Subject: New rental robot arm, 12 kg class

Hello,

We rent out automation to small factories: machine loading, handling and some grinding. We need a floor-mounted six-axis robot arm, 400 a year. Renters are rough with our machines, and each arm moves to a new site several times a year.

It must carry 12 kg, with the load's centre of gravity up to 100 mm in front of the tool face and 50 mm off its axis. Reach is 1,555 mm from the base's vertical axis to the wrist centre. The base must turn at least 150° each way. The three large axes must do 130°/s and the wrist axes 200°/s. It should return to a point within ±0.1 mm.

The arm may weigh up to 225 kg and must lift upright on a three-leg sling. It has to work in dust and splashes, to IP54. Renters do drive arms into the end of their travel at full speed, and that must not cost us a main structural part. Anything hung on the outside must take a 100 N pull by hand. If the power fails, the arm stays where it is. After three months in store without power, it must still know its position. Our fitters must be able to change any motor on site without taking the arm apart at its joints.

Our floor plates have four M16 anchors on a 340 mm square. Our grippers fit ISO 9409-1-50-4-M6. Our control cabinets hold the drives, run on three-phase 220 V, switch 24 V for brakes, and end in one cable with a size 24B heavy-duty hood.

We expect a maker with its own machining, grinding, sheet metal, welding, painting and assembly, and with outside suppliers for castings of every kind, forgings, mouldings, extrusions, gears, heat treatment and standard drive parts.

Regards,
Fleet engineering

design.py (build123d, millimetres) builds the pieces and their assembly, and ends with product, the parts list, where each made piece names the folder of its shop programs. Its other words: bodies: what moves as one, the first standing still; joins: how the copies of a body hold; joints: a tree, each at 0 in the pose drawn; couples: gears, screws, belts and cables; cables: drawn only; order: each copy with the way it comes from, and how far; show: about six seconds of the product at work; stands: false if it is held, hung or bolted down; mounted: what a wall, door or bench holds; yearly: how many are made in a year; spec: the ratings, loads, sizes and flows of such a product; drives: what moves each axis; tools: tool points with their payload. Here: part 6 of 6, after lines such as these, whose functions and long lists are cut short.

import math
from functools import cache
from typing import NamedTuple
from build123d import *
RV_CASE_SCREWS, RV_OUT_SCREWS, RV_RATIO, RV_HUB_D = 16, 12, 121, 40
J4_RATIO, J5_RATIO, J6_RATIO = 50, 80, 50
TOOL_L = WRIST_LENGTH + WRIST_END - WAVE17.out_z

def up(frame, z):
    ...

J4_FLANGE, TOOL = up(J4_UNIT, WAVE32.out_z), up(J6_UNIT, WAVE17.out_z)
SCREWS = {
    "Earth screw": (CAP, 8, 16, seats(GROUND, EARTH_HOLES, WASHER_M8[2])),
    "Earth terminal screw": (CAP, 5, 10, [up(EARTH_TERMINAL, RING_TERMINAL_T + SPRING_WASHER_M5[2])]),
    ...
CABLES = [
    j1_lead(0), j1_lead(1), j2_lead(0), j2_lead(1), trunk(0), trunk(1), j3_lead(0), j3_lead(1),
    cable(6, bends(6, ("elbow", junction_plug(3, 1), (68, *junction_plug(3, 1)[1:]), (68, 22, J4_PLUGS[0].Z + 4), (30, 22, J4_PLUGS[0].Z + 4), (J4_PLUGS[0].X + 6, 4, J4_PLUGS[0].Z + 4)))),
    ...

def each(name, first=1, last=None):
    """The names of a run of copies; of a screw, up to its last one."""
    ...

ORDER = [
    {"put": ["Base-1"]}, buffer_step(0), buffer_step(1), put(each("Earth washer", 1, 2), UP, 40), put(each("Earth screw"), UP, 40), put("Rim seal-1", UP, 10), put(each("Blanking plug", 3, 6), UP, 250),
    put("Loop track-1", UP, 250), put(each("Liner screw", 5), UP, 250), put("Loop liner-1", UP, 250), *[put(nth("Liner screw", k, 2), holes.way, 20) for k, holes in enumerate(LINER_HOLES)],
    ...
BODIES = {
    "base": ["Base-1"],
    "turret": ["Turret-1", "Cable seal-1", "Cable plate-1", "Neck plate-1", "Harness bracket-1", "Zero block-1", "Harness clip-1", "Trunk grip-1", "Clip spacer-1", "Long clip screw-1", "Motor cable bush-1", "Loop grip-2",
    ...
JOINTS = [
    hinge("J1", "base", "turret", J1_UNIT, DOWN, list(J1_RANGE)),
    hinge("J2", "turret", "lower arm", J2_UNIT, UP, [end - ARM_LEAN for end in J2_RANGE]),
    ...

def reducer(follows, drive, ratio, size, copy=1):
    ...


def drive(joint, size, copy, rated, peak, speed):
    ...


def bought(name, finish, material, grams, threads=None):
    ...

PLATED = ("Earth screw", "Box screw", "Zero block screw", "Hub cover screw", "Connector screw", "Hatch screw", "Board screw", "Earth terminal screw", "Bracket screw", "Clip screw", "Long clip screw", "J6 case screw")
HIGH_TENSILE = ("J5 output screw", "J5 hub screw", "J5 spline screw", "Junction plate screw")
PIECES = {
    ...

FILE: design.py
    "Motor cable bush": bought("split cable grommet 25 for two cables, 9 and 6", "black rubber", "rubber", 7), "Trunk bush": bought("split cable grommet 25 for two cables, 12 and 9", "black rubber", "rubber", 6),
    "Cell clamp nut": {"bought": "ISO4032 M4"}, "Earth washer": {"bought": "ISO7089 M8"},
    **{name: {"bought": f"{standard} M{d}x{length}" + " 12.9" * (name in HIGH_TENSILE)} | ({"finish": "zinc steel"} if name in PLATED else {}) for name, (standard, d, length, _) in SCREWS.items()},
}

product = {
    "name": "Six-axis robot arm",
    "yearly": 400,
    "pieces": PIECES,
    "bodies": BODIES,
    "joins": [
        ["Box gasket-1", "Connector box-1", "glue"], ["Cell pad-1", "Cell clamp-1", "glue"],
        *[[nut, "Connector box-1", "press"] for nut in each("Clinch nut", 1, 10)], *[[stud, "Battery hatch-1", "press"] for stud in each("Board stud", 1, 4) + each("Cell clamp stud", 1, 2)],
        ["Rim seal-1", "Base-1", "glue"], *[[f"Input seal-{k}", f"Seal carrier-{k}", "press"] for k in (1, 2, 3)], ["Bevel seal-1", "Bevel sleeve-1", "press"],
        ["Zero pin-1", "Forearm flange-1", "press"], ["Tool flange pin-1", "Tool flange-1", "press"], *[[pin, "Forearm flange-1", "press"] for pin in each("Forearm dowel", 1, 2)],
        ["Motor cable bush-1", "Turret-1", "press"], ["Motor cable bush-2", "Elbow housing-1", "press"], ["Trunk bush-1", "Elbow housing-1", "press"], ["Lead bush-1", "Junction plate-1", "press"],
        ["Loop grip-1", "Loop clip-1", "clamp"], ["Loop grip-2", "Loop clip-3", "clamp"], ["Trunk grip-1", "Harness clip-1", "clamp"], ["Trunk grip-2", "Harness clip-4", "clamp"],
        ["Lead grip-1", "Lead clip-1", "clamp"], ["Lead clip nut-1", "Lead bracket-1", "press"],
        *[[plug, "Turret-1", "press"] for plug in each("Blanking plug", 1, 2)], *[[plug, "Base-1", "press"] for plug in each("Blanking plug", 3, 6)],
        ["Wrist bearing outer ring-1", "J5 output hub-1", "press"], ["Support bearing inner ring-1", "Bevel sleeve-1", "press"],
        ["J5 pilot bearing inner ring-1", "J5 input shaft-1", "press"], ["J5 input seal-1", "J5 input cover-1", "press"], ["J5 output seal-1", "J5 output hub-1", "press"],
        *[[pin, "J5 output hub-1", "press"] for pin in each("J5 output pin", 1, 2)],
        # An O-ring is stretched into its groove and grips it by its own tension
        *[[f"Carrier O-ring-{k}", f"Seal carrier-{k}", "press"] for k in (1, 2, 3)], *[[f"{size} case O-ring-{k}", f"{size} reducer case-{k}", "press"] for size, k in (("Large", 1), ("Large", 2), ("J3", 1))],
        ["Sleeve O-ring-1", "Bevel sleeve-1", "press"], ["J5 hub O-ring-1", "J5 output hub-1", "press"],
    ],
    "joints": JOINTS,
    "couples": [
        reducer("J1 rotor", "J1", RV_RATIO, "Large"), reducer("J2 rotor", "J2", RV_RATIO, "Large", 2), reducer("J3 rotor", "J3", -RV_RATIO, "J3"),
        reducer("J4 input", "J4", -J4_RATIO, "J4"), reducer("J5 input", "J5", -J5_RATIO, "J5"), reducer("J6 pinion", "J6", -J6_RATIO, "J6"),
        {"follows": "J4 rotor", "drive": "J4 input", "between": ["J4 motor pulley-1", "Hollow pulley-1"], "belt": "J4 belt-1"},
        {"follows": "J5 rotor", "drive": "J5 input", "between": ["Wrist motor pulley-1", "Wrist pulley-1"], "belt": "J5 belt-1"},
        {"follows": "J6 bevel shaft", "drive": "J6 pinion", "ratio": -1, "between": ["Mitre gear-1", "Mitre gear-2"]},
        # The J6 belt also runs when J5 moves, one turn of its pulleys to a turn of J5; this couple leaves that share out
        {"follows": "J6 rotor", "drive": "J6 bevel shaft", "between": ["Wrist motor pulley-2", "Wrist pulley-2"], "belt": "J6 belt-1"},
    ],
    "drives": [  # J1 to J3: motor torque times ratio at 80 %; J5 and J6: the reducers' ratings, which are lower than what the motors give
        # J4: its motor gives 46 N m through the 22 to 36 belt, with 0.85 N m lost to the reducer's drag and 80 % of the rest passed on; it runs at 4900 rpm at full speed
        drive("J1", "Large", 1, 620, 1860, 148), drive("J2", "Large", 2, 620, 1860, 148), drive("J3", "J3", 1, 310, 930, 148),
        drive("J4", "J4", 1, 39, 98, 360), drive("J5", "Wrist", 1, 34, 74, 225), drive("J6", "Wrist", 2, 16, 34, 360) | {"with": "J5"},
    ],
    "tools": [{"on": "Tool flange-1", "at": list(up(TOOL, TOOL_L).position), "payload_kg": 12}],
    "cables": CABLES,
    "order": ORDER,
    "show": [
        {"move": {"J1": -50, "J2": -55, "J3": 5, "J5": 20}, "seconds": 1.4},
        {"move": {"J2": -75, "J3": 10, "J5": 36, "J6": 90}, "seconds": 0.8},
        {"move": {"J2": -40, "J3": 5, "J5": 6}, "seconds": 0.8},
        {"move": {"J1": 70, "J3": 15, "J4": 90, "J5": 40, "J6": -270}, "seconds": 1.6},
        {"move": {"J2": -65, "J3": 20, "J4": 0, "J5": 16}, "seconds": 0.9},
        {"move": {"J1": 0, "J2": 0, "J3": 0, "J5": 0, "J6": 0}, "seconds": 1.5},
    ],
    "stands": False,
    "mounted": ["Base-1"],
    "spec": {"grams": 196000, "volts": 220, "ip": 54, "mates": [["Tool flange-1", "PCD 50"], ["Base-1", "holes 340"]]},
}
